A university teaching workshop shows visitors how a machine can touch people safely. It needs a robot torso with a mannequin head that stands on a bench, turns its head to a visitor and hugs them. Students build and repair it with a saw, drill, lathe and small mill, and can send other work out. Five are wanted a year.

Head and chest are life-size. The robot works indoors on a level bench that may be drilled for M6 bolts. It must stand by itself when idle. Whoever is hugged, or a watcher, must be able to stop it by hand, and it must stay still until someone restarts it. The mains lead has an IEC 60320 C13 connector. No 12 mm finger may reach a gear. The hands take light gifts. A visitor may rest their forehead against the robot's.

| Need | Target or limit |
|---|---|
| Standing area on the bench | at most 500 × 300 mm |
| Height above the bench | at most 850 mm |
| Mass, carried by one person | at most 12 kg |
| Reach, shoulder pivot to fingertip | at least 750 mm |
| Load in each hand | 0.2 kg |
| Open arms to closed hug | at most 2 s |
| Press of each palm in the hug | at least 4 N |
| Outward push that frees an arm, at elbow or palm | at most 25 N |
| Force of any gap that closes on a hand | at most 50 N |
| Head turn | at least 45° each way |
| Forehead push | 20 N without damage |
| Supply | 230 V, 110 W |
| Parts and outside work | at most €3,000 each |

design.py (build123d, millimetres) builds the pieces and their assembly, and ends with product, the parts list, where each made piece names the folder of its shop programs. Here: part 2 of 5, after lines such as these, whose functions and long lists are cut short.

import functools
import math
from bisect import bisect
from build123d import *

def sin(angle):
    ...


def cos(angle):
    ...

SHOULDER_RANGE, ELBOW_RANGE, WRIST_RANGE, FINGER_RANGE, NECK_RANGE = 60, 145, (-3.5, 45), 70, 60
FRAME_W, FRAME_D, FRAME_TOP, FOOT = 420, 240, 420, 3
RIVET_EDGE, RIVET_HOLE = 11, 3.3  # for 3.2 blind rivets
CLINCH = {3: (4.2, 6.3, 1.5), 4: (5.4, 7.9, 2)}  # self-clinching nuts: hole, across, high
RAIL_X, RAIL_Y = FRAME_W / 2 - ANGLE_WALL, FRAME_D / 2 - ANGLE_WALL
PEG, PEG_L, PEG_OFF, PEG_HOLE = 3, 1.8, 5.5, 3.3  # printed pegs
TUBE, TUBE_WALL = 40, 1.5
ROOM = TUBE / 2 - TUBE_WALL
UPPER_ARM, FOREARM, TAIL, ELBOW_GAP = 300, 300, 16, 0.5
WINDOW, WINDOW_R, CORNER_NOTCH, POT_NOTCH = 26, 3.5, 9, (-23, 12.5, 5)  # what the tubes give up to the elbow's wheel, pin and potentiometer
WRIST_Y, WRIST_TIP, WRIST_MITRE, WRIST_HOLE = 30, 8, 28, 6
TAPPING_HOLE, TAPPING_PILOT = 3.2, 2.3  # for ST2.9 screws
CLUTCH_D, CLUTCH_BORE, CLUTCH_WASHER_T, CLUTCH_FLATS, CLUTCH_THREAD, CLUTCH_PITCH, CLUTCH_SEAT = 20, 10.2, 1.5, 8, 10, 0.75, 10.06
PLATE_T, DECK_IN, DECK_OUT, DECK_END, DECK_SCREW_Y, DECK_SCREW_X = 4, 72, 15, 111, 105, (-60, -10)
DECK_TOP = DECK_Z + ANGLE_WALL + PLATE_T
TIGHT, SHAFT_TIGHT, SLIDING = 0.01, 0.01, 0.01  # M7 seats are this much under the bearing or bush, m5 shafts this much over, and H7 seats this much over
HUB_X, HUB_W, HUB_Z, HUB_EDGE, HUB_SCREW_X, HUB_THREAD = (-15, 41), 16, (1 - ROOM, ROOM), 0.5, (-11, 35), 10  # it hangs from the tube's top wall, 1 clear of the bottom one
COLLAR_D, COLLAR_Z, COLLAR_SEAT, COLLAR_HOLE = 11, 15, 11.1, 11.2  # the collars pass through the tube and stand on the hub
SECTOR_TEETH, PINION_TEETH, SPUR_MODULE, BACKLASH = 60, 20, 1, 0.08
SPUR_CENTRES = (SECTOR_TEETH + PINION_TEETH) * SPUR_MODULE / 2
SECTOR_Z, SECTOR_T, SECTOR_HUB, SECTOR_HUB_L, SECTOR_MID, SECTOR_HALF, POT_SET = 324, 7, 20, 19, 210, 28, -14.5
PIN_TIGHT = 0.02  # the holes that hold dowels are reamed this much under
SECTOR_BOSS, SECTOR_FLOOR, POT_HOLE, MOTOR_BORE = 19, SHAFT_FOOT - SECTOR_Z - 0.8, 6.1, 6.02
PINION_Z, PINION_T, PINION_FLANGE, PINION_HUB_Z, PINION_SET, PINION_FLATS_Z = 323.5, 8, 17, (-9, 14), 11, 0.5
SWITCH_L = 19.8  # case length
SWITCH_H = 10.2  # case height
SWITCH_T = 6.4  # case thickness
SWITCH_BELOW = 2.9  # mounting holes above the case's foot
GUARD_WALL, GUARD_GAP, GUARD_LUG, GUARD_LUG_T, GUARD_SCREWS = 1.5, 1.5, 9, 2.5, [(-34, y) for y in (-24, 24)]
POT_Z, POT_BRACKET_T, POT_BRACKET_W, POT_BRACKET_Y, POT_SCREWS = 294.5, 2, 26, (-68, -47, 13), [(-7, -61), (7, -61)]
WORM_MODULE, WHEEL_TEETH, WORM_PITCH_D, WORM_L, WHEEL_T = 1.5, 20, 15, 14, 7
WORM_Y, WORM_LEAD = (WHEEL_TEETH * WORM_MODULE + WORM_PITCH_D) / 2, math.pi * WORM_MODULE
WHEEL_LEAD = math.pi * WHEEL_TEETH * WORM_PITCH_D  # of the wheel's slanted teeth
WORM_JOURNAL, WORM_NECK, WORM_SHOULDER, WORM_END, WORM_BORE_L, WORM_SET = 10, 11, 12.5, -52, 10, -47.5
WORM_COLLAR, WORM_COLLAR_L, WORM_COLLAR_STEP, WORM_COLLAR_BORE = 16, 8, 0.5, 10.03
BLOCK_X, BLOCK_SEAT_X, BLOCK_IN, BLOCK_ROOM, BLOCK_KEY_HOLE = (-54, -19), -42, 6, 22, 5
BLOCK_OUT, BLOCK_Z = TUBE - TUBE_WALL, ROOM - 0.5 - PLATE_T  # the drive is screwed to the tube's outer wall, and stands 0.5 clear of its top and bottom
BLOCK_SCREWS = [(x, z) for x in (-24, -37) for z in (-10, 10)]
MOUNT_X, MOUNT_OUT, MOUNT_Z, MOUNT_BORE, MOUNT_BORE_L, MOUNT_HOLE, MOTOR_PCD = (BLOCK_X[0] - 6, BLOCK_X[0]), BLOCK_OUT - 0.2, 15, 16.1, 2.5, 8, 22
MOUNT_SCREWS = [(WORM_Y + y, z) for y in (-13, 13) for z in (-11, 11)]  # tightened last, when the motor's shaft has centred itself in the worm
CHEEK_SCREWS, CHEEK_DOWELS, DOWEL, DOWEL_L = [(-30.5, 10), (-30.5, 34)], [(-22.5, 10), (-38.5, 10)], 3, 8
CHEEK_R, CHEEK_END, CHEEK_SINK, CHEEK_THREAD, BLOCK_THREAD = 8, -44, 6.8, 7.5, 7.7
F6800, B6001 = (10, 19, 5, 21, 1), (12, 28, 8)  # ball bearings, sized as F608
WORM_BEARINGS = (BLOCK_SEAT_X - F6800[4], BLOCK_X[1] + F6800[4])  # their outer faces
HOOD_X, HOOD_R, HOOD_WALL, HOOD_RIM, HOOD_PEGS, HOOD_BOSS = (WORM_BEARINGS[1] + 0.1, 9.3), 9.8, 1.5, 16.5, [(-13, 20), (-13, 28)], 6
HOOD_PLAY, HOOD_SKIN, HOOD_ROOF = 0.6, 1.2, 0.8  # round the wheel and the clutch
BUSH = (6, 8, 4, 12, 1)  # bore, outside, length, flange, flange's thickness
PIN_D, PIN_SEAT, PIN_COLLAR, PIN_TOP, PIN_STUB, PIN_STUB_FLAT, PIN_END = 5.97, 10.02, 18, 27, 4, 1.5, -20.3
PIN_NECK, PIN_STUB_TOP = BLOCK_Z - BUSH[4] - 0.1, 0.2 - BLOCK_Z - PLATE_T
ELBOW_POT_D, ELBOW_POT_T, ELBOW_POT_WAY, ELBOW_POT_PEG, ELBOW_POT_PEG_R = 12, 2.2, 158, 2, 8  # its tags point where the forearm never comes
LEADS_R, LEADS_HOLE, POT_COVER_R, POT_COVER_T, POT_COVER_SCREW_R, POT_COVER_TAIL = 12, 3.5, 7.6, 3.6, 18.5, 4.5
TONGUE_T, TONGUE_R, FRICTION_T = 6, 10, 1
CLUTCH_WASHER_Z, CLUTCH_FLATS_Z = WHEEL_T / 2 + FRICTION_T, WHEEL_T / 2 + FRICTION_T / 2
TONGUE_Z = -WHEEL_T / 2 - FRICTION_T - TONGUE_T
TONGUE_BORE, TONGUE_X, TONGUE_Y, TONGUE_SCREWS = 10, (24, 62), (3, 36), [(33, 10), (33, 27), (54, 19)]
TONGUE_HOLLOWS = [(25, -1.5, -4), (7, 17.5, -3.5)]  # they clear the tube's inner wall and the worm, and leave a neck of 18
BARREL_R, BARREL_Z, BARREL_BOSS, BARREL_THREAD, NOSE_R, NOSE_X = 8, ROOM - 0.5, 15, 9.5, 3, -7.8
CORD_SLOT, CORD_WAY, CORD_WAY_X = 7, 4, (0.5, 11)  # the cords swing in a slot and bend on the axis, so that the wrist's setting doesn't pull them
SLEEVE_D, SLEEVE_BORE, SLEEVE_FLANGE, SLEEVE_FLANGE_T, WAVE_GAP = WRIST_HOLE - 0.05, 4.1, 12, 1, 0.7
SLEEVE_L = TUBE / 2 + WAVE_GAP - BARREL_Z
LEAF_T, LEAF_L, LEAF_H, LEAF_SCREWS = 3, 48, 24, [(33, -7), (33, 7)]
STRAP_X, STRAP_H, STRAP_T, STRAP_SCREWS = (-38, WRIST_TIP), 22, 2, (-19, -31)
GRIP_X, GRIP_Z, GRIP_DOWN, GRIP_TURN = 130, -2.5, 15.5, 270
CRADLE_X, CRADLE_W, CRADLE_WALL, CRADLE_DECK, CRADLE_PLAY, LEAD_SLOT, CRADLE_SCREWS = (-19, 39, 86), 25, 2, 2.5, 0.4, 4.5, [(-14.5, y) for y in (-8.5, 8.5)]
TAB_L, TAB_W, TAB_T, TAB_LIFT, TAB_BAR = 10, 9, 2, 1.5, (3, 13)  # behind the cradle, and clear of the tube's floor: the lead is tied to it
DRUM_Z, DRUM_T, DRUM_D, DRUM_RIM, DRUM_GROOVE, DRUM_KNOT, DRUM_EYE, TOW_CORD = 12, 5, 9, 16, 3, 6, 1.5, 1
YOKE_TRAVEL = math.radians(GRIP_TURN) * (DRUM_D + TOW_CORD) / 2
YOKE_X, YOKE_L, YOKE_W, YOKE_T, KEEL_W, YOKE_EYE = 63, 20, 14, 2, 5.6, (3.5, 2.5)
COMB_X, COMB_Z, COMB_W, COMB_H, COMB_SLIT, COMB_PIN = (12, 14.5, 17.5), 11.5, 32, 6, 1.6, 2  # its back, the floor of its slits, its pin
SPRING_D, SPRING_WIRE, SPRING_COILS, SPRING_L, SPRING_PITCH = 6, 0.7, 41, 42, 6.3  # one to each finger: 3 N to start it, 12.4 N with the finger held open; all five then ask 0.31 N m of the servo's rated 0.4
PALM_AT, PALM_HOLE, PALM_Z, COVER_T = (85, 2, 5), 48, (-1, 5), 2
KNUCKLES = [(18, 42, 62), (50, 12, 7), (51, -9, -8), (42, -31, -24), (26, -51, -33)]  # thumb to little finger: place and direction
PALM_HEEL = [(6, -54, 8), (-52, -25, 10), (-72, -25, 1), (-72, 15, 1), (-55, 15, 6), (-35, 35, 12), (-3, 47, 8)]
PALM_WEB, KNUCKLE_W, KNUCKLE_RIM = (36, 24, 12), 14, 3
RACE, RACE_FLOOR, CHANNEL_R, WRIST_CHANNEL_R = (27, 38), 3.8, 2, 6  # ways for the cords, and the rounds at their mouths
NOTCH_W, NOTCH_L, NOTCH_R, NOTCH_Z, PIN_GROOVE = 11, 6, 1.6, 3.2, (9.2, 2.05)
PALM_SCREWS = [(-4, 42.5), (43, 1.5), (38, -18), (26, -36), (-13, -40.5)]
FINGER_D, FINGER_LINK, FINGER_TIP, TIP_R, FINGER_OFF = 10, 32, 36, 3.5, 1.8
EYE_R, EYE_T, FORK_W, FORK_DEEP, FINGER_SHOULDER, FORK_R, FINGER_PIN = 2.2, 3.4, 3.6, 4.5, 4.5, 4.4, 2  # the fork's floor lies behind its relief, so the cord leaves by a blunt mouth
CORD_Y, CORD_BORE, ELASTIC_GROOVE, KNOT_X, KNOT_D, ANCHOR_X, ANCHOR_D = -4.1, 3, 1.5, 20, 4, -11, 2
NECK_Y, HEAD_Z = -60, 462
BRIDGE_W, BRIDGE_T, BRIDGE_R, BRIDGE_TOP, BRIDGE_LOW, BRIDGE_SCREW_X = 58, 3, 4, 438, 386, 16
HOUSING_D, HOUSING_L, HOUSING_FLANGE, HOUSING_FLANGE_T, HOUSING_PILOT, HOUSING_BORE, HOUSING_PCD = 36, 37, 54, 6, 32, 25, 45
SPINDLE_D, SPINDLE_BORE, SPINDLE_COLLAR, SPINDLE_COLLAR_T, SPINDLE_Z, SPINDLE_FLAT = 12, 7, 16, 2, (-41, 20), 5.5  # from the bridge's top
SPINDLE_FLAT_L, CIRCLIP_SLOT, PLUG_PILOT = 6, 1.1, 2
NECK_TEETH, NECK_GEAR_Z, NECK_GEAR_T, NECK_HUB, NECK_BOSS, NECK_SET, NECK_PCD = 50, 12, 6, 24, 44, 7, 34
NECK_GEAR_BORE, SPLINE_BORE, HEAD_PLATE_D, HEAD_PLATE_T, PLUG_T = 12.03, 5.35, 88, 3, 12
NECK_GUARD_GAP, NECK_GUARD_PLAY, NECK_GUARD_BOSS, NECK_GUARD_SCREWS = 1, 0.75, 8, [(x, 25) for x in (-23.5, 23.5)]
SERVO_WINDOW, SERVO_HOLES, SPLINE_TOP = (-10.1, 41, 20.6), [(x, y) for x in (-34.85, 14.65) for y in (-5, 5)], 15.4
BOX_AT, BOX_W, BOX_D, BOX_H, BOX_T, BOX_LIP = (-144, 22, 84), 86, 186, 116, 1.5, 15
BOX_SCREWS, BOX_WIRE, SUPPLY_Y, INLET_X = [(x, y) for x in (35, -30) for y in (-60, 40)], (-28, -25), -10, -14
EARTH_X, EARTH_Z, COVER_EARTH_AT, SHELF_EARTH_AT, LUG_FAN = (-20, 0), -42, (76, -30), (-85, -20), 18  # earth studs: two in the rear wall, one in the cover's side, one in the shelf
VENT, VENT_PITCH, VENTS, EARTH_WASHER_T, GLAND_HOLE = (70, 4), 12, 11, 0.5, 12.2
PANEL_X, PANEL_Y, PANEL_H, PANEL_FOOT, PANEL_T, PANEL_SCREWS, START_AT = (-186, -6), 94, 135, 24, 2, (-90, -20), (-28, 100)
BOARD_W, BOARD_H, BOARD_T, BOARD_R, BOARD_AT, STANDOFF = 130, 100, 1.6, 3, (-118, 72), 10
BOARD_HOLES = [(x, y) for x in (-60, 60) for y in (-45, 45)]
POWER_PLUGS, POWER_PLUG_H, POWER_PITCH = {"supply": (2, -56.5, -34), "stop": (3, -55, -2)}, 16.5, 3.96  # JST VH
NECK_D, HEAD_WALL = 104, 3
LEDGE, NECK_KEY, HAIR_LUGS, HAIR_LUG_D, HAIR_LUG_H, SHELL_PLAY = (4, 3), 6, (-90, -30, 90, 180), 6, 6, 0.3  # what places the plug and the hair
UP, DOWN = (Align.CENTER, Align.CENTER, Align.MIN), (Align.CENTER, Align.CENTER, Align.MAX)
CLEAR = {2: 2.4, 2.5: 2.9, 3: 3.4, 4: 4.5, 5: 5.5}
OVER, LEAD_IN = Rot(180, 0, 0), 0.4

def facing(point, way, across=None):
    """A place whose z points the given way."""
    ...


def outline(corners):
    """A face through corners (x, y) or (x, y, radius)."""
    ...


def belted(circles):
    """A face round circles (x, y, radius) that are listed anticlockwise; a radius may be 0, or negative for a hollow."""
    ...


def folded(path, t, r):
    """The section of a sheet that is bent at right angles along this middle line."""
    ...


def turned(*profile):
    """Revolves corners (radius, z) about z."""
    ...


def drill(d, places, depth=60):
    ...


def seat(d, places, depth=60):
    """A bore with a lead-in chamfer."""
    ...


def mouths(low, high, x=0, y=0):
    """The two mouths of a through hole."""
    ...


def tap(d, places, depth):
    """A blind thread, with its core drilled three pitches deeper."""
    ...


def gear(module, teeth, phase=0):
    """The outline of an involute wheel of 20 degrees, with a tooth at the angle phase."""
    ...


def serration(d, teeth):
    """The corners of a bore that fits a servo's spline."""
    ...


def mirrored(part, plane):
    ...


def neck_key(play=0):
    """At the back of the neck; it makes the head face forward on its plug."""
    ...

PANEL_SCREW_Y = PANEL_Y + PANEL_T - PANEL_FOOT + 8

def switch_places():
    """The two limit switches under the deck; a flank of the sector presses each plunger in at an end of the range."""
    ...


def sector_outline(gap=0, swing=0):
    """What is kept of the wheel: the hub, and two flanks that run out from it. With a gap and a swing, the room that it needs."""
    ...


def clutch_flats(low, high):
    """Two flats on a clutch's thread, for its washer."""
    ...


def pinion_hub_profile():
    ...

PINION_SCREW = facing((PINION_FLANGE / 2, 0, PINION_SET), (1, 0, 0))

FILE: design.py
def make_pinion_hub():
    """It is fast on the motor's shaft; the pinion slips between its flange and the clutch washer when a person pushes the arm."""
    with BuildPart() as hub:
        turned(*pinion_hub_profile())
        seat(MOTOR_BORE, [(0, 0, PINION_HUB_Z[1])])
        clutch_flats(PINION_HUB_Z[0], PINION_FLATS_Z)
        drill(4, [PINION_SCREW], PINION_FLANGE / 2)
    return hub.part


def make_shoulder_guard():
    """It hangs under the deck and shuts in sector, pinion and clutch; the limit switches fill its two notches."""
    top, tip = DECK_TOP - PLATE_T, lambda teeth: (teeth / 2 + 1) * SPUR_MODULE
    with BuildPart() as guard:
        extrude(belted([(*p, GUARD_LUG / 2) for p in GUARD_SCREWS]), -GUARD_LUG_T)
        for gap, mode in ((GUARD_GAP + GUARD_WALL, Mode.ADD), (GUARD_GAP, Mode.SUBTRACT)):
            with BuildSketch():
                add(sector_outline(gap, SHOULDER_RANGE))
                Circle(tip(SECTOR_TEETH) + gap, mode=Mode.INTERSECT)
            extrude(amount=SECTOR_Z - top - gap, mode=mode)
            with Locations((-SPUR_CENTRES, 0)):
                Cylinder(tip(PINION_TEETH) + gap, top - PINION_Z - PINION_HUB_Z[0] + gap, align=DOWN, mode=mode)
        with Locations(*[Pos(0, 0, -top) * place * Pos(0, SWITCH_H / 2 - SWITCH_BELOW, SWITCH_T / 2) for place in switch_places()]):
            Box(SWITCH_L + 2, SWITCH_H + 2, SWITCH_T + 2, mode=Mode.SUBTRACT)
        drill(SECTOR_BOSS + 2, [(0, 0, 0)])
        drill(CLEAR[3], GUARD_SCREWS)
    return guard.part


POT_DROP = DECK_TOP - PLATE_T - POT_Z


def make_pot_bracket():
    t, (end, web, tip) = POT_BRACKET_T, POT_BRACKET_Y
    with BuildPart() as bracket:
        extrude(Plane.YZ * folded([(end, POT_DROP - t / 2), (web, POT_DROP - t / 2), (web, t / 2), (tip, t / 2)], t, t), POT_BRACKET_W / 2, both=True)
        drill(7.3, [(0, 0, t)])
        drill(3, [(0, -7.8, t)])  # for the locating tab
        drill(CLEAR[3], [(*p, POT_DROP) for p in POT_SCREWS], t)
    return bracket.part


# ---------------------------------------------------------------- arm tubes and elbow
def tube(start, end):
    """Square tube along x, its inner face on y = 0, cut away at x = 0 for the elbow."""
    with BuildSketch(Plane.YZ.offset(start), mode=Mode.PRIVATE) as section:
        with Locations((TUBE / 2, 0)):
            Rectangle(TUBE, TUBE)
            Rectangle(2 * ROOM, 2 * ROOM, mode=Mode.SUBTRACT)
    extrude(section.sketch, end - start)
    Cylinder(CORNER_NOTCH, TUBE, mode=Mode.SUBTRACT)
    extrude(Plane.XZ * outline([(sx * WINDOW, sz * ROOM, WINDOW_R) for sx, sz in ((-1, -1), (1, -1), (1, 1), (-1, 1))]), TUBE_WALL, both=True, mode=Mode.SUBTRACT)


def pot_notch():
    x, y, r = POT_NOTCH
    return outline([(x, -y, r), (2 * r, -y, r), (2 * r, y, r), (x, y, r)])


def upper_arm_holes(side=1):
    """For the hub's screws, the way in for its pin, and the worm block's screws."""
    hub = [facing((x - UPPER_ARM, TUBE / 2, side * TUBE / 2), (0, 0, side)) for x in HUB_SCREW_X]
    return [*hub, facing((-UPPER_ARM, 0, 0), (0, -1, 0)), facing((-UPPER_ARM, TUBE, 0), (0, 1, 0)), *block_screws(TUBE)]


def make_left_upper_arm():
    with BuildPart() as arm:
        tube(-UPPER_ARM - TAIL, -ELBOW_GAP)
        extrude(Pos(0, 0, -TUBE / 2) * pot_notch(), TUBE_WALL + 0.3, mode=Mode.SUBTRACT)
        drill(COLLAR_HOLE, [(-UPPER_ARM, TUBE / 2, TUBE / 2)])
        drill(CLEAR[4], upper_arm_holes(), TUBE_WALL)
    return arm.part


def make_right_upper_arm():
    return mirrored(make_left_upper_arm(), Plane.XY)


STRAP_HOLES = [facing((FOREARM + x, TUBE, 0), (0, 1, 0)) for x in STRAP_SCREWS]
CRADLE_HOLES = [(GRIP_X + x, TUBE / 2 + y) for x, y in CRADLE_SCREWS]


def make_left_forearm():
    tip = FOREARM + WRIST_TIP
    with BuildPart() as arm:
        tube(ELBOW_GAP, tip)
        extrude(outline([(tip - WRIST_MITRE - 1, -1), (tip + 1, -1), (tip + 1, WRIST_MITRE + 1)]), TUBE, both=True, mode=Mode.SUBTRACT)
        drill(WRIST_HOLE, [(FOREARM, WRIST_Y, TUBE / 2)])
        for d, places in ((CLEAR[4], TONGUE_SCREWS), (TAPPING_HOLE, CRADLE_HOLES)):
            drill(d, [Pos(*p, -TUBE / 2) * OVER for p in places], TUBE_WALL)
        drill(TAPPING_PILOT, STRAP_HOLES, TUBE_WALL)
    return arm.part


def make_right_forearm():
    return mirrored(make_left_forearm(), Plane.XY)


def under_cheeks(points):
    return [mouth for p in points for mouth in mouths(-BLOCK_Z, BLOCK_Z, *p)]


def block_screws(y):
    return [facing((x, y, z), (0, 1, 0)) for x, z in BLOCK_SCREWS]


def mount_screws(x):
    return [facing((x, y, z), (-1, 0, 0)) for y, z in MOUNT_SCREWS]


BLOCK_KEY = facing((WORM_SET, BLOCK_IN, 0), (0, -1, 0))  # the key reaches the worm's set screw here


def make_worm_block():
    back, front = BLOCK_X
    with BuildPart() as block:
        with Locations(((back + front) / 2, (BLOCK_IN + BLOCK_OUT) / 2, 0)):
            Box(front - back, BLOCK_OUT - BLOCK_IN, 2 * BLOCK_Z)
        seat(BLOCK_ROOM, [facing((back, WORM_Y, 0), (-1, 0, 0))], BLOCK_SEAT_X - back)
        seat(F6800[1] + SLIDING, [facing((BLOCK_SEAT_X, WORM_Y, 0), (-1, 0, 0)), facing((front, WORM_Y, 0), (1, 0, 0))], front - BLOCK_SEAT_X)
        tap(3, under_cheeks(CHEEK_SCREWS) + mount_screws(back), CHEEK_THREAD)
        tap(4, block_screws(BLOCK_OUT), BLOCK_THREAD)
        seat(DOWEL - PIN_TIGHT, under_cheeks(CHEEK_DOWELS))  # reamed right through, so that both cheeks lie in line
        drill(BLOCK_KEY_HOLE, [BLOCK_KEY], WORM_Y - BLOCK_IN)
    return block.part


MOTOR_SCREWS_IN_MOUNT = [facing((MOUNT_X[1], WORM_Y + s * MOTOR_PCD / 2, 0), (1, 0, 0)) for s in (-1, 1)]


def make_motor_mount():
    back, front = MOUNT_X
    with BuildPart() as mount:
        with Locations(((back + front) / 2, (BLOCK_IN + MOUNT_OUT) / 2, 0)):
            Box(front - back, MOUNT_OUT - BLOCK_IN, 2 * MOUNT_Z)
        seat(MOUNT_BORE, [facing((back, WORM_Y, 0), (-1, 0, 0))], MOUNT_BORE_L)
        drill(MOUNT_HOLE, [facing((front, WORM_Y, 0), (1, 0, 0))])
        drill(CLEAR[3], mount_screws(back))
        with Locations(*MOTOR_SCREWS_IN_MOUNT):
            CounterSinkHole(CLEAR[3] / 2, CHEEK_SINK / 2, counter_sink_angle=90)
    return mount.part


def toward_tags(r):
    return r * cos(ELBOW_POT_WAY), r * sin(ELBOW_POT_WAY)


CHEEK_HOLES = [*((PEG_HOLE, p) for p in HOOD_PEGS), (ELBOW_POT_PEG + 0.1, toward_tags(ELBOW_POT_PEG_R)), (LEADS_HOLE, toward_tags(LEADS_R))]  # each cheek is the lower one in one of the arms


def make_cheek_a():
    inner, outer = BLOCK_IN, BLOCK_OUT - 0.3
    with BuildPart() as cheek:
        extrude(belted([(0, 0, CHEEK_R), (-14, outer - 6, 6), (CHEEK_END + 2, outer - 2, 2), (CHEEK_END + 2, inner - 1, 2), (-17, inner - 9, -6)]), PLATE_T)
        seat(BUSH[1] - TIGHT, [OVER])
        seat(DOWEL, [Pos(*p) * OVER for p in CHEEK_DOWELS])
        for d, p in (*CHEEK_HOLES, (3, toward_tags(POT_COVER_SCREW_R))):
            drill(d, [(*p, PLATE_T)])
        with Locations(*[(*p, PLATE_T) for p in CHEEK_SCREWS]):
            CounterSinkHole(CLEAR[3] / 2, CHEEK_SINK / 2, counter_sink_angle=90)
    return cheek.part


def make_cheek_b():
    return mirrored(make_cheek_a(), Plane.XY)


def make_pot_cover():
    """It clamps the elbow's potentiometer under the cheek and hides its tags; x points along them."""
    with BuildPart() as cover:
        extrude(belted([(0, 0, POT_COVER_R), (POT_COVER_SCREW_R, 0, POT_COVER_TAIL)]), -POT_COVER_T)
        extrude(belted([(0, 0, ELBOW_POT_D / 2 + 0.2), (LEADS_R, 0, LEADS_HOLE / 2 + 0.8)]), -ELBOW_POT_T, mode=Mode.SUBTRACT)
        drill(PIN_STUB + 3, [(0, 0, 0)], ELBOW_POT_T + 0.4)
        with Locations(Pos(POT_COVER_SCREW_R, 0, -POT_COVER_T) * OVER):
            CounterSinkHole(CLEAR[3] / 2, CHEEK_SINK / 2, counter_sink_angle=90)
    return cover.part


HOOD_DRUM = CLUTCH_D / 2 + HOOD_PLAY + HOOD_SKIN


def make_left_worm_hood():
    """It shuts in worm, wheel and clutch, and keeps their grease in; the wheel comes in from below, where the tongue swings. The grip servo's lead bends round its drum."""
    back, front = HOOD_X
    wheel, low, ceiling = (WHEEL_TEETH / 2 + 1) * WORM_MODULE + HOOD_PLAY, -(WHEEL_T + FRICTION_T) / 2, WHEEL_T / 2 + HOOD_PLAY
    with BuildPart() as hood:
        with Locations(*HOOD_PEGS):
            Cylinder(HOOD_BOSS / 2, 2 * BLOCK_Z)
            Cylinder(PEG / 2, 2 * (BLOCK_Z + PLATE_T - 1))
        chamfer([edge for k in (0, -1) for edge in hood.edges().group_by(Axis.Z)[k]], LEAD_IN)
        with Locations(facing((back, WORM_Y, 0), (1, 0, 0))):
            Cylinder(HOOD_R + HOOD_WALL, front - back, align=UP)
        with Locations((0, 0, low)):  # room for the tongue
            Box(2 * front, 2 * HOOD_RIM, BLOCK_Z, align=DOWN, mode=Mode.SUBTRACT)
        turned((0, low), (wheel + HOOD_SKIN, low), (wheel + HOOD_SKIN, ceiling + HOOD_SKIN, 1), (HOOD_DRUM, ceiling + HOOD_SKIN), (HOOD_DRUM, BLOCK_Z), (0, BLOCK_Z))
        drill(2 * HOOD_R, [facing((front - HOOD_WALL, WORM_Y, 0), (1, 0, 0))])
        drill(2 * wheel, [(0, 0, ceiling)])
        drill(2 * (HOOD_DRUM - HOOD_SKIN), [(0, 0, BLOCK_Z - HOOD_ROOF)])
        drill(BUSH[3] + 0.3, [(0, 0, BLOCK_Z)])  # the upper bush's flange centres it on the wheel
    return hood.part


def make_right_worm_hood():
    return mirrored(make_left_worm_hood(), Plane.XY)


WORM_TIP, WORM_ROOT = WORM_PITCH_D / 2 + WORM_MODULE, WORM_PITCH_D / 2 - 1.25 * WORM_MODULE


def worm_gap(r):
    """Half the width of the worm's groove at a radius."""
    return WORM_LEAD / 4 + BACKLASH + (r - WORM_PITCH_D / 2) * sin(20) / cos(20)


def worm_profile():
    r, shoulder, end = (WORM_JOURNAL + SHAFT_TIGHT) / 2, WORM_BEARINGS[1], WORM_L / 2
    return [(0, WORM_END), (r - LEAD_IN, WORM_END), (r, WORM_END + LEAD_IN), (r, shoulder), (WORM_SHOULDER / 2, shoulder), (WORM_SHOULDER / 2, shoulder + 1), (WORM_NECK / 2, shoulder + 1),
            (WORM_NECK / 2, -end), (WORM_TIP - 2, -end), (WORM_TIP, 2 - end), (WORM_TIP, end - 2), (WORM_TIP - 2, end), (0, end)]


def make_worm():
    tip, root, half = WORM_TIP, WORM_ROOT, worm_gap
    groove = Plane.XZ * outline([(root, -half(root)), (tip + 0.3, -half(tip + 0.3)), (tip + 0.3, half(tip + 0.3)), (root, half(root))])
    one_turn = Solid.sweep(groove, Edge.make_helix(WORM_LEAD, WORM_LEAD, WORM_PITCH_D / 2), is_frenet=True)
    with BuildPart() as worm:
        turned(*worm_profile())
        for k in range(-3, 3):
            add(Pos(0, 0, k * WORM_LEAD) * one_turn, mode=Mode.SUBTRACT)
        seat(MOTOR_BORE, [Pos(0, 0, WORM_END) * OVER], WORM_BORE_L)
        drill(CLEAR[3], [facing((WORM_JOURNAL, 0, WORM_SET), (1, 0, 0))], WORM_JOURNAL)
    return worm.part


def make_worm_collar():
    with BuildPart() as collar:
        Cylinder(WORM_SHOULDER / 2, WORM_COLLAR_STEP, align=DOWN)
        with Locations((0, 0, -WORM_COLLAR_STEP)):
            Cylinder(WORM_COLLAR / 2, WORM_COLLAR_L - WORM_COLLAR_STEP, align=DOWN)
        seat(WORM_COLLAR_BORE, [(0, 0, 0)])
        drill(3, [facing((WORM_COLLAR / 2, 0, WORM_SET - WORM_BEARINGS[0]), (1, 0, 0))], WORM_COLLAR / 2)
    return collar.part


def make_worm_wheel():
    twist = 360 * WHEEL_T / WHEEL_LEAD
    with BuildPart() as wheel:  # hobbed straight through, without a throat; it is run in on its worm and packed with grease
        add(Solid.extrude_linear_with_rotation(Pos(0, 0, -WHEEL_T / 2) * gear(WORM_MODULE, WHEEL_TEETH, -twist / 2), (0, 0, 0), (0, 0, WHEEL_T), twist))
        seat(CLUTCH_SEAT, mouths(-WHEEL_T / 2, WHEEL_T / 2))
    return wheel.part


def elbow_pin_profile():
    r, seat, stub, collar = PIN_D / 2, PIN_SEAT / 2, PIN_STUB / 2, BUSH[4] - BLOCK_Z
    return [(0, PIN_END), (stub - 0.3, PIN_END), (stub, PIN_END + 0.3), (stub, PIN_STUB_TOP), (r - 0.3, PIN_STUB_TOP), (r, PIN_STUB_TOP + 0.3), (r, collar), (PIN_COLLAR / 2, collar), (PIN_COLLAR / 2, TONGUE_Z),
            (seat, TONGUE_Z), (seat, TONGUE_Z + TONGUE_T - 0.5), (5, TONGUE_Z + TONGUE_T - 0.3), (5, PIN_NECK - 0.6), (4.4, PIN_NECK), (r, PIN_NECK), (r, PIN_TOP - 0.5), (r - 0.5, PIN_TOP), (0, PIN_TOP)]


def make_elbow_pin():
    with BuildPart() as pin:  # the tongue's seat is knurled, and the middle has an M10 x 0.75 thread for the clutch nut
        turned(*elbow_pin_profile())
        with Locations((PIN_STUB_FLAT + 1, 0, PIN_END)):
            Box(2, PIN_STUB, PIN_STUB_TOP - PIN_END, align=UP, mode=Mode.SUBTRACT)
        clutch_flats(CLUTCH_FLATS_Z, PIN_NECK)
    return pin.part


def make_clutch_washer():
    """It sits on the thread's flats, so that the slipping wheel can't turn the nut."""
    with BuildPart() as washer:
        Cylinder(CLUTCH_D / 2, CLUTCH_WASHER_T, align=UP)
        with BuildSketch():
            Circle(CLUTCH_BORE / 2)
            Rectangle(CLUTCH_FLATS + 0.2, CLUTCH_D, mode=Mode.INTERSECT)
        extrude(amount=CLUTCH_WASHER_T, mode=Mode.SUBTRACT)
    return washer.part


def make_tongue():
    (near, far), (inner, outer) = TONGUE_X, TONGUE_Y
    with BuildPart() as tongue:
        extrude(belted([(0, 0, TONGUE_R), TONGUE_HOLLOWS[0], (far - 3, inner + 3, 3), (far - 3, outer - 3, 3), (near + 8, outer - 5, 5), TONGUE_HOLLOWS[1]]), TONGUE_T / 2, both=True)
        seat(TONGUE_BORE, mouths(-TONGUE_T / 2, TONGUE_T / 2))
        drill(4, [(*p, TONGUE_T) for p in TONGUE_SCREWS])
    return tongue.part


def make_packing():
    with BuildPart() as packing:
        with BuildSketch():
            with Locations((sum(TONGUE_X) / 2, sum(TONGUE_Y) / 2)):
                RectangleRounded(TONGUE_X[1] - TONGUE_X[0], TONGUE_Y[1] - TONGUE_Y[0], 3)
        extrude(amount=(ROOM + TONGUE_Z) / 2, both=True)
        drill(CLEAR[4], [(*p, ROOM) for p in TONGUE_SCREWS])
    return packing.part


# ---------------------------------------------------------------- wrist and hand
def fitting_outline():
    """The barrel with its leaf, and the nose that ends the inward swing on the tube's wall."""
    back = BARREL_R - LEAF_T
    return belted([(0, 0, BARREL_R), (NOSE_X, 0, NOSE_R), (0, 0, BARREL_R), (13.3, back - 5.2, -5.2), (LEAF_L, back, 0), (LEAF_L, BARREL_R, 0)])


LEAF_HOLES = [facing((x, BARREL_R, z), (0, 1, 0)) for x, z in LEAF_SCREWS]
CORD_MOUTH = facing((CORD_WAY_X[0], 0, 0), (-1, 0, 0))


def make_wrist_fitting():
    with BuildPart() as fitting:
        extrude(fitting_outline(), LEAF_H / 2, both=True)
        Cylinder(BARREL_BOSS / 2, 2 * BARREL_Z)
        tap(4, mouths(-BARREL_Z, BARREL_Z), BARREL_THREAD)
        with Locations((CORD_WAY_X[0] - BARREL_R, 0, 0)):
            Box(2 * BARREL_R, 3 * BARREL_R, CORD_SLOT, mode=Mode.SUBTRACT)
        seat(CORD_WAY, [CORD_MOUTH], CORD_WAY_X[1] - CORD_WAY_X[0])
        drill(CLEAR[4], LEAF_HOLES, LEAF_T)
    return fitting.part


def sleeve_profile():
    r, flange = SLEEVE_D / 2, SLEEVE_FLANGE / 2
    return [(0, -SLEEVE_L), (r - 0.2, -SLEEVE_L), (r, 0.2 - SLEEVE_L), (r, 0), (flange, 0), (flange, SLEEVE_FLANGE_T), (0, SLEEVE_FLANGE_T)]


def make_wrist_sleeve():
    """The wrist's journal: its screw draws it solid on the fitting, and its flange presses the wave washer on the tube."""
    with BuildPart() as sleeve:
        turned(*sleeve_profile())
        drill(SLEEVE_BORE, [(0, 0, SLEEVE_FLANGE_T)])
    return sleeve.part


def make_wrist_strap():
    with BuildPart() as strap:
        with BuildSketch():
            with Locations((sum(STRAP_X) / 2, 0)):
                RectangleRounded(STRAP_X[1] - STRAP_X[0], STRAP_H, 1.5)
        extrude(amount=STRAP_T)
        drill(TAPPING_HOLE, [(x, 0, STRAP_T) for x in STRAP_SCREWS])
    return strap.part


GRIP_SERVO = Rot(0, 0, 180)  # its lead toward the elbow
GRIP_SCREWS = [GRIP_SERVO * Pos(*p) for p in SERVO_HOLES]
CRADLE_TAB = Pos(CRADLE_X[0] - (TAB_L - TAB_BAR[0]) / 2, 0, TAB_LIFT + TAB_T - ROOM - GRIP_Z)  # the top of its neck


def make_servo_cradle():
    """A box for the finger servo, with a slotted rail in front of it for the yoke."""
    (back, middle, front), high = CRADLE_X, ROOM + GRIP_Z
    with BuildPart() as cradle:
        with BuildSketch():
            for start, end, wide in ((back, middle, CRADLE_W), (back, front, YOKE_W)):
                with Locations(((start + end) / 2, 0)):
                    RectangleRounded(end - start, wide, CRADLE_WALL)
            with Locations((-SERVO_WINDOW[0], 0)):
                Rectangle(*SERVO_WINDOW[1:], mode=Mode.SUBTRACT)
            with Locations((YOKE_X + (YOKE_L - YOKE_TRAVEL) / 2, 0)):
                SlotOverall(YOKE_L + YOKE_TRAVEL + CRADLE_PLAY, KEEL_W + CRADLE_PLAY, mode=Mode.SUBTRACT)
        extrude(amount=-high)
        with Locations(((middle + front - CRADLE_WALL) / 2, 0, -CRADLE_DECK)):
            Box(front - CRADLE_WALL - middle, YOKE_W - 2 * CRADLE_WALL, high, align=DOWN, mode=Mode.SUBTRACT)
        with BuildSketch(Plane.XY.offset(CRADLE_TAB.position.Z)):  # the tab, with a bar that keeps the tie on
            with Locations((back - TAB_L, 0)):
                for sizes in ((TAB_L, TAB_W), TAB_BAR):
                    Rectangle(*sizes, align=(Align.MIN, Align.CENTER))
        extrude(amount=-TAB_T)
        with Locations((back / 2, 0, 0)):  # the servo's lead drops in here
            Box(-back, LEAD_SLOT, high - CRADLE_WALL, align=DOWN, mode=Mode.SUBTRACT)
        drill(TAPPING_PILOT, GRIP_SCREWS + [Pos(*p, -high) * OVER for p in CRADLE_SCREWS], 8.5)
    return cradle.part


def make_cord_drum():
    rim = (DRUM_T - DRUM_GROOVE) / 2
    with BuildPart() as drum:
        turned((0, 0), (DRUM_RIM / 2, 0), (DRUM_RIM / 2, rim), (DRUM_D / 2, rim), (DRUM_D / 2, DRUM_T - rim), (DRUM_RIM / 2, DRUM_T - rim), (DRUM_RIM / 2, DRUM_T), (0, DRUM_T))
        seat(SPLINE_BORE, [OVER], SPLINE_TOP - DRUM_Z)
        extrude(outline(serration(SERVO_SPLINE, SERVO_TEETH)), SPLINE_TOP - DRUM_Z, mode=Mode.SUBTRACT)  # for the 25-tooth spline of a standard servo
        drill(CLEAR[3], [(0, 0, DRUM_T)])
        drill(DRUM_EYE, [(DRUM_KNOT, 0, DRUM_T)], rim)  # the one tow cord is knotted through this
    return drum.part


SPRING_Y = [k * SPRING_PITCH for k in range(2, -3, -1)]
SPRING_X = COMB_X[2] - COMB_PIN / 2 - SPRING_WIRE  # where a spring that hangs on the yoke's pin begins


def make_yoke():
    """The drum tows it along the cradle's rail, and it pulls each finger's cord through a spring."""
    back, floor, pin = COMB_X
    top, along_x = COMB_Z + COMB_H / 2, (Align.MIN, Align.CENTER, Align.MIN)
    with BuildPart() as yoke:
        Box(YOKE_L, YOKE_W, YOKE_T, align=along_x)
        Box(floor, KEEL_W, top, align=along_x)
        with Locations((back, 0, top - COMB_H)):
            Box(YOKE_L - back, COMB_W, COMB_H, align=along_x)
        with Locations(*[(floor, y, top - COMB_H) for y in SPRING_Y]):
            Box(YOKE_L, COMB_SLIT, COMB_H, align=along_x, mode=Mode.SUBTRACT)
        with BuildSketch():  # the keel
            with Locations((YOKE_L / 2, 0)):
                SlotOverall(YOKE_L, KEEL_W)
        extrude(amount=-CRADLE_DECK - CRADLE_PLAY / 2)
        drill(COMB_PIN + 0.1, [facing((pin, COMB_W / 2, COMB_Z), (0, 1, 0))])
        seat(YOKE_EYE[1], [facing((YOKE_EYE[0], s * KEEL_W / 2, COMB_Z), (0, s, 0)) for s in (-1, 1)])
        drill(TAPPING_PILOT, [YOKE_SCREW], 7)
    return yoke.part


YOKE_SCREW = Pos(YOKE_L / 2, 0, -CRADLE_DECK - CRADLE_PLAY / 2) * OVER
KNUCKLE_PLACES = [Pos(x, y) * Rot(0, 0, a) for x, y, a in KNUCKLES]

HEEL_SCREWS = [(x - PALM_AT[0], z - PALM_AT[2]) for x, z in LEAF_SCREWS]


def palm_outline(rim):
    """The palm, with a flat square to each finger that lies rim beyond its pin."""
    flats = [(*tuple((place * Pos(rim, s * KNUCKLE_W / 2)).position)[:2], 3.2) for place in KNUCKLE_PLACES for s in (1, -1)]
    return outline([*flats[:2], PALM_WEB, *flats[2:], *PALM_HEEL])


def cord_channels():
    """Each finger's channel from its rim to the middle of the race, and the one from the wrist, as (outer end, inner end)."""
    mid, out = sum(RACE) / 2, []
    for x, y, a in KNUCKLES:
        run = x * cos(a) + y * sin(a) - math.sqrt(mid ** 2 - (y * cos(a) - x * sin(a)) ** 2)
        out.append(((x + 5 * cos(a), y + 5 * sin(a)), (x - run * cos(a), y - run * sin(a))))
    return [*out, ((PALM_HEEL[2][0] - 2, -PALM_AT[2]), (-math.sqrt(mid ** 2 - PALM_AT[2] ** 2), -PALM_AT[2]))]


def cord_ways():
    """The race round the palm's hole with its channels, whose mouths are rounded where the cords bend."""
    with BuildSketch(mode=Mode.PRIVATE) as ways:
        Circle(RACE[1])
        for a, b in cord_channels():
            SlotCenterPoint((Vector(*a) + Vector(*b)) / 2, a, FORK_W)
        corners = [v for v in ways.vertices() if any(e.geom_type == GeomType.LINE and v in e.vertices() for e in ways.edges()) and abs(Vector(v).length - RACE[1]) < 1e-3]
        fillet([v for v in corners if v.X > -RACE[0]], CHANNEL_R)
        fillet([v for v in ways.vertices() if v.X < -RACE[0] and abs(Vector(v).length - RACE[1]) < 1e-3], WRIST_CHANNEL_R)
        Circle(RACE[0], mode=Mode.SUBTRACT)
    return ways.face()


def make_left_palm():
    back, front = PALM_Z
    with BuildPart() as palm:
        extrude(Pos(0, 0, back) * palm_outline(KNUCKLE_RIM), front - back)
        extrude(Pos(0, 0, back) * cord_ways(), RACE_FLOOR - back, dir=(0, 0, 1), mode=Mode.SUBTRACT)  # the cords run round the hole, under the cover
        with BuildSketch(Plane.XY.offset(back)):
            with Locations(*KNUCKLE_PLACES):
                SlotOverall(*PIN_GROOVE, rotation=90)
        extrude(amount=FINGER_PIN, mode=Mode.SUBTRACT)
        with BuildSketch(Plane.XY.offset(NOTCH_Z)):  # room for the fingers to close
            with Locations(*KNUCKLE_PLACES):
                RectangleRounded(2 * NOTCH_L, NOTCH_W, NOTCH_R)
        extrude(amount=front, mode=Mode.SUBTRACT)
        for d, places in ((PALM_HOLE, [(0, 0)]), (2.5, PALM_SCREWS), (4, HEEL_SCREWS)):
            drill(d, [(*p, front) for p in places])
    return palm.part


def make_right_palm():
    return mirrored(make_left_palm(), Plane.XY)


def make_palm_cover():
    with BuildPart() as cover:  # its rim is the fingers' back stop
        with BuildSketch():
            add(palm_outline(FORK_R))
            with Locations(*KNUCKLE_PLACES):
                SlotOverall(16, FORK_W, mode=Mode.SUBTRACT)
                with Locations((ANCHOR_X, 0)):
                    Circle(ANCHOR_D / 2, mode=Mode.SUBTRACT)  # the elastic is knotted through this
        extrude(amount=COVER_T / 2, both=True)
        for d, places in ((PALM_HOLE, [(0, 0)]), (CLEAR[2.5], PALM_SCREWS), (CLEAR[4], HEEL_SCREWS)):
            drill(d, [(*p, COVER_T) for p in places])
    return cover.part


def eye_outline():
    return belted([(0, 0, EYE_R), (FINGER_SHOULDER + 2, -EYE_R, 0), (FINGER_SHOULDER + 2, EYE_R, 0)])


def fork_outline():
    """A link seen along its pins: square at the back as a stop, rounded and relieved on the side to which it closes."""
    y, a = -FINGER_D / 2 - FINGER_OFF - 1, FINGER_RANGE + 1
    corner = (FINGER_LINK + FORK_R, -FORK_R * sin(a / 2) / cos(a / 2), FORK_R)
    return outline([(-5, y), (FINGER_LINK + (FORK_R + y * sin(a)) / cos(a), y), corner, (corner[0], 5), (-5, 5)])


def finger_body(end):
    """A round segment with its eye on the origin and a hole for the pin through the eye."""
    with Locations(facing((FINGER_SHOULDER, -FINGER_OFF, 0), (1, 0, 0), (0, 0, 1))):
        Cylinder(FINGER_D / 2, end - FINGER_SHOULDER, align=UP)
    extrude(eye_outline(), EYE_T / 2, both=True)
    drill(FINGER_PIN + 0.1, [(0, 0, EYE_T)])


def make_finger_link():
    with BuildPart() as link:
        finger_body(FINGER_LINK + FORK_R)
        extrude(fork_outline(), FINGER_D, both=True, mode=Mode.INTERSECT)
        with Locations((FINGER_LINK + 2, 0, 0)):
            Box(2 * (FORK_DEEP + 2), 2 * FINGER_D, FORK_W, mode=Mode.SUBTRACT)
        with Locations((FINGER_LINK / 2, EYE_R + 1, 0)):
            Box(2 * FINGER_LINK, 2, ELASTIC_GROOVE, mode=Mode.SUBTRACT)
        drill(CORD_BORE, [facing((0, CORD_Y, 0), (-1, 0, 0))])
        drill(FINGER_PIN - PIN_TIGHT, [(FINGER_LINK, 0, FINGER_D)])
    return link.part


def make_finger_tip():
    with BuildPart() as tip:
        finger_body(FINGER_TIP)
        fillet(tip.faces().sort_by(Axis.X)[-1].edges(), TIP_R)
        with Locations((0, EYE_R + 1, 0)):
            Box(2 * KNOT_X, 2, ELASTIC_GROOVE, mode=Mode.SUBTRACT)
        drill(CORD_BORE, [facing((0, CORD_Y, 0), (-1, 0, 0))], KNOT_X)
        drill(KNOT_D, [facing((KNOT_X, FINGER_D, 0), (0, 1, 0))])  # cord and elastic are knotted here
    return tip.part


# ---------------------------------------------------------------- neck
NECK = Pos(0, NECK_Y, BRIDGE_TOP)
NECK_SERVO = Pos(0, NECK_TEETH * SPUR_MODULE, 0) * Rot(0, 0, -90)
HOUSING_SCREWS = [(HOUSING_PCD / 2 * cos(a), HOUSING_PCD / 2 * sin(a)) for a in (30, 150, 270)]
PLUG_SCREWS = [(NECK_PCD / 2 * cos(a), NECK_PCD / 2 * sin(a)) for a in (60, 180, 300)]
BRIDGE_SCREWS = [facing((sx * BRIDGE_SCREW_X, sy * (RAIL_Y + BRIDGE_T) - NECK_Y, FRAME_TOP - RIVET_EDGE - BRIDGE_TOP), (0, sy, 0)) for sy in (-1, 1) for sx in (-1, 1)]
NECK_GEAR_TOP = HEAD_Z - HEAD_PLATE_T - BRIDGE_TOP


def make_neck_bridge():
    t, low = BRIDGE_T, BRIDGE_LOW - BRIDGE_TOP
    front, rear = -RAIL_Y - t / 2 - NECK_Y, RAIL_Y + t / 2 - NECK_Y
    with BuildPart() as bridge:
        extrude(Plane.YZ * folded([(front, low), (front, -t / 2), (rear, -t / 2), (rear, low)], t, BRIDGE_R), BRIDGE_W / 2, both=True)
        drill(HOUSING_PILOT + 0.3, [(0, 0, 0)])
        drill(CLEAR[4], HOUSING_SCREWS)
        with Locations(NECK_SERVO * Pos(SERVO_WINDOW[0], 0)):
            Box(*SERVO_WINDOW[1:], 2 * t, mode=Mode.SUBTRACT)  # for a standard 40 x 20 servo
        drill(CLEAR[3], [NECK_SERVO * Pos(*p) for p in SERVO_HOLES])
        drill(CLEAR[4], BRIDGE_SCREWS, t)
        drill(TAPPING_HOLE, NECK_GUARD_SCREWS)
    return bridge.part


def make_neck_housing():
    under, flange = -BRIDGE_T, -BRIDGE_T - HOUSING_FLANGE_T
    with BuildPart() as housing:
        turned((0, 0), (HOUSING_PILOT / 2, 0), (HOUSING_PILOT / 2, under), (HOUSING_FLANGE / 2, under), (HOUSING_FLANGE / 2, flange), (HOUSING_D / 2, flange), (HOUSING_D / 2, -HOUSING_L), (0, -HOUSING_L))
        drill(HOUSING_BORE, [(0, 0, 0)])
        seat(B6001[1] + SLIDING, mouths(-HOUSING_L, 0), B6001[2])
        drill(4, [(*p, under) for p in HOUSING_SCREWS], HOUSING_FLANGE_T)
    return housing.part


def spindle_profile():
    r, (low, top) = (SPINDLE_D + SHAFT_TIGHT) / 2, SPINDLE_Z
    return [(0, low), (r - 0.5, low), (r, low + 0.5), (r, 0), (SPINDLE_COLLAR / 2, 0), (SPINDLE_COLLAR / 2, SPINDLE_COLLAR_T), (r, SPINDLE_COLLAR_T), (r, top - 0.5), (r - 0.5, top), (0, top)]


def make_neck_spindle():
    with BuildPart() as spindle:
        turned(*spindle_profile())
        with BuildSketch(Plane.XY.offset(-HOUSING_L)):  # groove for a DIN 471 circlip 12 x 1
            Circle(SPINDLE_D)
            Circle(CIRCLIP_GROOVE / 2, mode=Mode.SUBTRACT)
        extrude(amount=-CIRCLIP_SLOT, mode=Mode.SUBTRACT)
        drill(SPINDLE_BORE, [(0, 0, SPINDLE_Z[1])], 70)
        with Locations((SPINDLE_FLAT + 1, 0, NECK_SET)):
            Box(2, SPINDLE_D, SPINDLE_FLAT_L, mode=Mode.SUBTRACT)
    return spindle.part


def make_neck_gear():
    with BuildPart() as wheel:
        extrude(Pos(0, 0, NECK_GEAR_Z) * gear(SPUR_MODULE, NECK_TEETH, 90), NECK_GEAR_T)
        turned((0, SPINDLE_COLLAR_T), (NECK_HUB / 2, SPINDLE_COLLAR_T), (NECK_HUB / 2, NECK_GEAR_Z), (NECK_BOSS / 2, NECK_GEAR_Z), (NECK_BOSS / 2, NECK_GEAR_TOP), (0, NECK_GEAR_TOP))
        seat(NECK_GEAR_BORE, [Pos(0, 0, SPINDLE_COLLAR_T) * OVER])
        drill(CLEAR[3], [(*p, NECK_GEAR_TOP) for p in PLUG_SCREWS])
        drill(4, [facing((NECK_HUB / 2, 0, NECK_SET), (1, 0, 0))], NECK_HUB / 2)
    return wheel.part


def make_servo_gear():
    with BuildPart() as wheel:
        extrude(Pos(0, 0, NECK_GEAR_Z) * gear(SPUR_MODULE, NECK_TEETH, 180 / NECK_TEETH), NECK_GEAR_T)
        seat(SPLINE_BORE, [Pos(0, 0, NECK_GEAR_Z) * OVER], SPLINE_TOP - NECK_GEAR_Z)
        extrude(Pos(0, 0, NECK_GEAR_Z) * outline(serration(SERVO_SPLINE, SERVO_TEETH)), SPLINE_TOP - NECK_GEAR_Z, mode=Mode.SUBTRACT)  # for the 25-tooth spline of a standard servo
        drill(CLEAR[3], [(0, 0, NECK_GEAR_Z + NECK_GEAR_T)])
    return wheel.part


def make_neck_guard():
    """It shuts in both gears. The neck gear goes in through its lid, and the head plate covers that hole."""
    room, centres = (NECK_TEETH / 2 + 1) * SPUR_MODULE + NECK_GUARD_GAP, NECK_SERVO.position.Y
    top, ceiling = NECK_GEAR_TOP - NECK_GUARD_PLAY, NECK_GEAR_Z + NECK_GEAR_T + NECK_GUARD_PLAY
    with BuildPart() as guard:
        for r, high, mode in ((room + GUARD_WALL, top, Mode.ADD), (room, ceiling, Mode.SUBTRACT)):
            extrude(belted([(0, 0, r), (0, centres, r)]), high, mode=mode)
        with Locations(*NECK_GUARD_SCREWS):
            Cylinder(NECK_GUARD_BOSS / 2, ceiling, align=UP)
        drill(TAPPING_PILOT, [Pos(*p) * OVER for p in NECK_GUARD_SCREWS], 8.5)
        drill(2 * room, [(0, 0, top)])
        drill(7, [(0, centres, top)])  # for the head of the servo gear's screw
        drill(6, [facing((room + GUARD_WALL, 0, NECK_SET), (1, 0, 0))], room)  # the key reaches the neck gear's set screw here
        with Locations((0, centres + room, 0)):  # the servo's tail
            Box(SERVO_W + 1, room, SERVO_UP + 0.5, align=UP, mode=Mode.SUBTRACT)
    return guard.part


def make_head_plate():
    with BuildPart() as plate:
        Cylinder(HEAD_PLATE_D / 2, HEAD_PLATE_T, align=DOWN)
        drill(SPINDLE_D + 1, [(0, 0, 0)])
        drill(CLEAR[3], PLUG_SCREWS)
    return plate.part


def make_neck_plug():
    with BuildPart() as plug:
        Cylinder(NECK_D / 2 - HEAD_WALL - 0.1, PLUG_T, align=UP)
        extrude(neck_key(SHELL_PLAY), PLUG_T, mode=Mode.SUBTRACT)
        drill(SPINDLE_D + 1, [(0, 0, PLUG_T)])
        drill(PLUG_PILOT, [(*p, PLUG_T) for p in PLUG_SCREWS])
    return plug.part


# ---------------------------------------------------------------- supply box, panel and board
SUPPLY = facing((BOX_W / 2 - BOX_T, SUPPLY_Y, 0), (-1, 0, 0), (0, 1, 0))
SUPPLY_SCREWS = [SUPPLY * Pos(x, y, -BOX_T) * OVER for x in (-58.5, 58.5) for y in (-38.5, 38.5)]
INLET = facing((INLET_X, BOX_D / 2, 10), (0, 1, 0), (-1, 0, 0))
INLET_SCREWS = [INLET * Pos(x, 0, 0) for x in (-20, 20)]
CHASSIS_STUDS = [facing((x, BOX_D / 2, EARTH_Z), (0, 1, 0), (0, 0, 1)) for x in EARTH_X]
COVER_STUD = facing((-BOX_W / 2, *COVER_EARTH_AT), (-1, 0, 0), (0, -1, 0))
LIP_SCREWS = [p for p in BOX_SCREWS if p[0] > 0]
BOX_WALL_Z, BOX_LIP_Y = BOX_H / 2 - 4 * BOX_T, BOX_D / 2 - 4 * BOX_T


def make_supply_chassis():
    t = BOX_T
    x, y, z = (BOX_W - t) / 2, (BOX_D - t) / 2, (BOX_H - 3 * t) / 2
    with BuildPart() as chassis:
        extrude(folded([(2 * t - x, -y), (x, -y), (x, y), (2 * t - x, y)], t, t), BOX_WALL_Z, both=True)
        extrude(Plane.XZ * folded([(BOX_W / 2 - BOX_LIP, -z), (x, -z), (x, z), (BOX_W / 2 - BOX_LIP, z)], t, t), BOX_LIP_Y, both=True)
        with Locations((x, 0, 0)):
            Box(t, BOX_D - 4 * t, BOX_H - 6 * t)
        with Locations(INLET):
            Box(27.5, 47.5, 2 * t, mode=Mode.SUBTRACT)  # for an IEC 60320 C14 inlet with switch and fuse
        drill(CLEAR[3], SUPPLY_SCREWS, t)
        drill(CLINCH[3][0], INLET_SCREWS, t)  # for M3 self-clinching nuts
        drill(CLEAR[4], CHASSIS_STUDS, t)
        drill(2.7, [(*p, BOX_H / 2) for p in LIP_SCREWS], BOX_H)
    return chassis.part


def make_supply_cover():
    t = BOX_T
    x, z = (BOX_W - t) / 2, (BOX_H - t) / 2
    with BuildPart() as cover:
        extrude(Plane.XZ * folded([(BOX_W / 2, -z), (-x, -z), (-x, z), (BOX_W / 2, z)], t, t), BOX_D / 2, both=True)
        with BuildSketch(Plane.YZ.offset(-BOX_W / 2)):  # vents
            with GridLocations(VENT_PITCH, 1, VENTS, 1):
                SlotOverall(*VENT, rotation=90)
        extrude(amount=t, mode=Mode.SUBTRACT)
        drill(3.8, [(*p, BOX_H / 2) for p in LIP_SCREWS], BOX_H)
        drill(2.7, [(*p, BOX_H / 2) for p in BOX_SCREWS], t)
        drill(20, [(*BOX_WIRE, BOX_H / 2)], t)
        drill(CLEAR[4], [COVER_STUD], t)
    return cover.part


BOARD = facing((BOARD_AT[0], PANEL_Y - STANDOFF, BOARD_AT[1]), (0, -1, 0), (1, 0, 0))  # from the shelf's top
START_BUTTON = facing((START_AT[0], PANEL_Y + PANEL_T, START_AT[1]), (0, 1, 0), (-1, 0, 0))


def make_panel():
    t, y = PANEL_T, PANEL_Y + PANEL_T / 2
    with BuildPart() as panel:
        extrude(Plane.YZ.offset(PANEL_X[0]) * folded([(PANEL_Y + t - PANEL_FOOT, t / 2), (y, t / 2), (y, PANEL_H)], t, t), PANEL_X[1] - PANEL_X[0])
        drill(CLEAR[4], [(x, PANEL_SCREW_Y, t) for x in PANEL_SCREWS])
        drill(CLEAR[3], [BOARD * Pos(*p) for p in BOARD_HOLES])
        drill(START_BARREL + 0.2, [START_BUTTON])
    return panel.part


def make_board():
    with BuildPart() as board:
        with BuildSketch():
            RectangleRounded(BOARD_W, BOARD_H, BOARD_R)
        extrude(amount=BOARD_T)
        drill(3.2, [(*p, BOARD_T) for p in BOARD_HOLES])
        drill(1.7, [(x + (k - (ways - 1) / 2) * POWER_PITCH, y, BOARD_T) for ways, x, y in POWER_PLUGS.values() for k in range(ways)])  # for the power sockets' posts
    return board.part


# ---------------------------------------------------------------- bought units
SPUR_D = 37  # gearbox diameter
SPUR_GEARS = 26.5  # gearbox length
SPUR_CAN = 34.5  # motor diameter
SPUR_CAN_L = 30.8  # motor length behind the gearbox
SPUR_OFF = 7  # shaft from the gearbox's middle
SPUR_SHAFT = 6  # shaft diameter
SPUR_FLAT = 5.5  # shaft over its flat
SPUR_SHAFT_L = 21  # shaft's end from the front
SPUR_FLAT_L = 15  # length of the flat
SPUR_BOSS = 12  # boss round the shaft, diameter
SPUR_BOSS_H = 6  # boss height
SPUR_RING = 31  # circle of the six M3 threads, diameter
SPUR_ENCODER = 0  # length of the encoder, 0 without


def make_spur_motor():
    end = -SPUR_GEARS - SPUR_CAN_L
    top = Align.CENTER, Align.CENTER, Align.MAX
    with BuildPart() as motor:
        with Locations((0, -SPUR_OFF, 0)):
            Cylinder(SPUR_D / 2, 3, align=top)  # front plate
            Cylinder(SPUR_D / 2 - 0.3, SPUR_GEARS, align=top)
            with Locations((0, 0, 1 - SPUR_GEARS)):
                Cylinder(SPUR_D / 2, 1, align=top)
            with Locations((0, 0, -SPUR_GEARS)):
                Cylinder(SPUR_CAN / 2, SPUR_CAN_L, align=top)
            with PolarLocations(SPUR_RING / 2, 6, 30):
                Cylinder(1.5, 6, mode=Mode.SUBTRACT)
        fillet(motor.edges().filter_by(GeomType.CIRCLE).group_by(Axis.Z)[0], 2)
        Cylinder(SPUR_BOSS / 2, SPUR_BOSS_H, align=(Align.CENTER, Align.CENTER, Align.MIN))
        Cylinder(SPUR_SHAFT / 2 + 0.03, 2 * SPUR_BOSS_H, mode=Mode.SUBTRACT)
        with Locations((0, -SPUR_OFF, end)):
            Cylinder(5, 2.5, align=top)  # rear bearing
        with Locations((-11, -SPUR_OFF, end), (11, -SPUR_OFF, end)):
            Box(0.5, 3, 6, align=top)  # terminals
        if SPUR_ENCODER:
            with Locations((0, -SPUR_OFF, end - 2.5)):
                Cylinder(SPUR_CAN / 2 - 1, 1.6, align=top)  # its board, on the rear bearing and terminals
                Cylinder(7, SPUR_ENCODER - 2.5, align=top)  # magnet on the motor's rear shaft
                with Locations((0, -11, 0)):
                    Box(15, 6, 7, align=top)  # plug for six wires
    return motor.part


def make_spur_shaft():
    with BuildPart() as shaft:
        with Locations((0, 0, -SPUR_BOSS_H + 0.1)):
            Cylinder(SPUR_SHAFT / 2, SPUR_SHAFT_L + SPUR_BOSS_H - 0.1, align=(Align.CENTER, Align.CENTER, Align.MIN))
        chamfer(shaft.edges().group_by(Axis.Z)[-1], 0.5)
        with Locations((0, SPUR_FLAT - SPUR_SHAFT / 2, SPUR_SHAFT_L - SPUR_FLAT_L)):
            Box(SPUR_SHAFT, SPUR_SHAFT, SPUR_FLAT_L, align=(Align.CENTER, Align.MIN, Align.MIN), mode=Mode.SUBTRACT)
    return shaft.part


PLANETARY_D = 28  # gearbox diameter
PLANETARY_MOTOR = 27.7  # motor diameter
PLANETARY_GEAR = 27  # gearbox length, longer with each stage
PLANETARY_CAN = 38  # motor length behind it
PLANETARY_ENC = 0  # encoder's length behind the motor, without its plug; 0 without one
PLANETARY_SHAFT = 6  # shaft diameter
PLANETARY_FLAT = 5.5  # shaft thickness at the flat
PLANETARY_CUT = 12  # length of the flat
PLANETARY_E = 16  # shaft length from the front face
PLANETARY_BOSS = 16  # centring boss diameter
PLANETARY_BH = 2  # centring boss height
PLANETARY_PCD = 22  # bolt circle
PLANETARY_N = 4  # tapped holes
PLANETARY_MS = 3  # thread of the holes
PLANETARY_DEEP = 5  # depth of the holes


def make_planetary_gearbox():
    with BuildPart() as box:
        with Locations((0, 0, -PLANETARY_GEAR / 2)):
            Cylinder(PLANETARY_D / 2, PLANETARY_GEAR)
        chamfer(box.edges(), 0.4)
        with BuildSketch(Plane.XY.offset(-PLANETARY_DEEP - 1), Plane.XY.offset(2 - PLANETARY_GEAR)):
            Circle(PLANETARY_D / 2)
            Circle(PLANETARY_D / 2 - 0.4, mode=Mode.SUBTRACT)
        extrude(amount=0.5, mode=Mode.SUBTRACT)  # joints of front cover, ring gear and motor flange
        with Locations((0, 0, PLANETARY_BH / 2)):
            Cylinder(PLANETARY_BOSS / 2, PLANETARY_BH)
        with PolarLocations(PLANETARY_PCD / 2, PLANETARY_N, 45):
            Cylinder(PLANETARY_MS / 2, 2 * PLANETARY_DEEP, mode=Mode.SUBTRACT)
        Cylinder(PLANETARY_SHAFT / 2 + 0.1, 2 * PLANETARY_DEEP, mode=Mode.SUBTRACT)
    return box.part


def make_planetary_motor():
    end = -PLANETARY_GEAR - PLANETARY_CAN
    with BuildPart() as motor:
        with Locations((0, 0, end + PLANETARY_CAN / 2)):
            Cylinder(PLANETARY_MOTOR / 2, PLANETARY_CAN)
        fillet(motor.edges().group_by(Axis.Z)[0], PLANETARY_MOTOR * 0.03)
        with Locations((0, 0, end + PLANETARY_CAN * 0.45)):
            Cylinder(PLANETARY_MOTOR / 2 + 0.08, PLANETARY_CAN * 0.6)  # flux ring rolled round the can
        if PLANETARY_ENC:
            with Locations((0, 0, end - PLANETARY_ENC / 2)):
                Cylinder(PLANETARY_MOTOR * 0.45, PLANETARY_ENC)  # encoder under its cap
            with Locations((0, -PLANETARY_MOTOR * 0.2, end - PLANETARY_ENC - 2)):
                Box(15, 5, 5)  # six-way plug
            with Locations((0, -PLANETARY_MOTOR * 0.2, end - PLANETARY_ENC - 3)):
                Box(13, 3.6, 4, mode=Mode.SUBTRACT)
        else:
            with Locations((0, 0, end - 1)):
                Cylinder(PLANETARY_MOTOR * 0.16, 2)  # rear bearing
            with Locations((PLANETARY_MOTOR * 0.33, 0, end - 2.5), (-PLANETARY_MOTOR * 0.33, 0, end - 2.5)):
                Box(0.5, PLANETARY_MOTOR * 0.09, 7)  # terminals
    return motor.part


def make_planetary_shaft():
    with BuildPart() as shaft:
        with Locations((0, 0, (PLANETARY_E - PLANETARY_DEEP) / 2)):
            Cylinder(PLANETARY_SHAFT / 2, PLANETARY_E + PLANETARY_DEEP)
        chamfer(shaft.edges().group_by(Axis.Z)[-1], 0.4)
        with Locations((PLANETARY_FLAT, 0, PLANETARY_E - PLANETARY_CUT / 2)):
            Box(PLANETARY_SHAFT, PLANETARY_SHAFT, PLANETARY_CUT, mode=Mode.SUBTRACT)  # the flat
    return shaft.part


POT_D = 16.5  # body diameter
POT_DEPTH = 8.5  # body depth behind the panel
POT_BUSH = 7  # bush thread, major diameter
POT_BUSH_L = 7  # bush length from the panel's back
POT_SHAFT = 6  # shaft diameter
POT_LEN = 20  # shaft's end from the panel's back
POT_FLATS = [[4.5, 10]]  # flat on a D shaft: thickness left, length
POT_SPLINES = []  # teeth round a splined, split shaft
POT_SPLINE_L = 0  # length of the splines and the split
POT_NUT = 10  # nut across flats
POT_PANEL = 2  # panel thickness for which the nut is drawn
POT_TAB_Y = 7.8  # locating tab, from the shaft's axis along x
POT_LUG = 5  # lug spacing
POT_REACH = 17.5  # lug ends from the shaft's axis
POT_REAR_LUGS = []  # x of the built-in switch's lugs
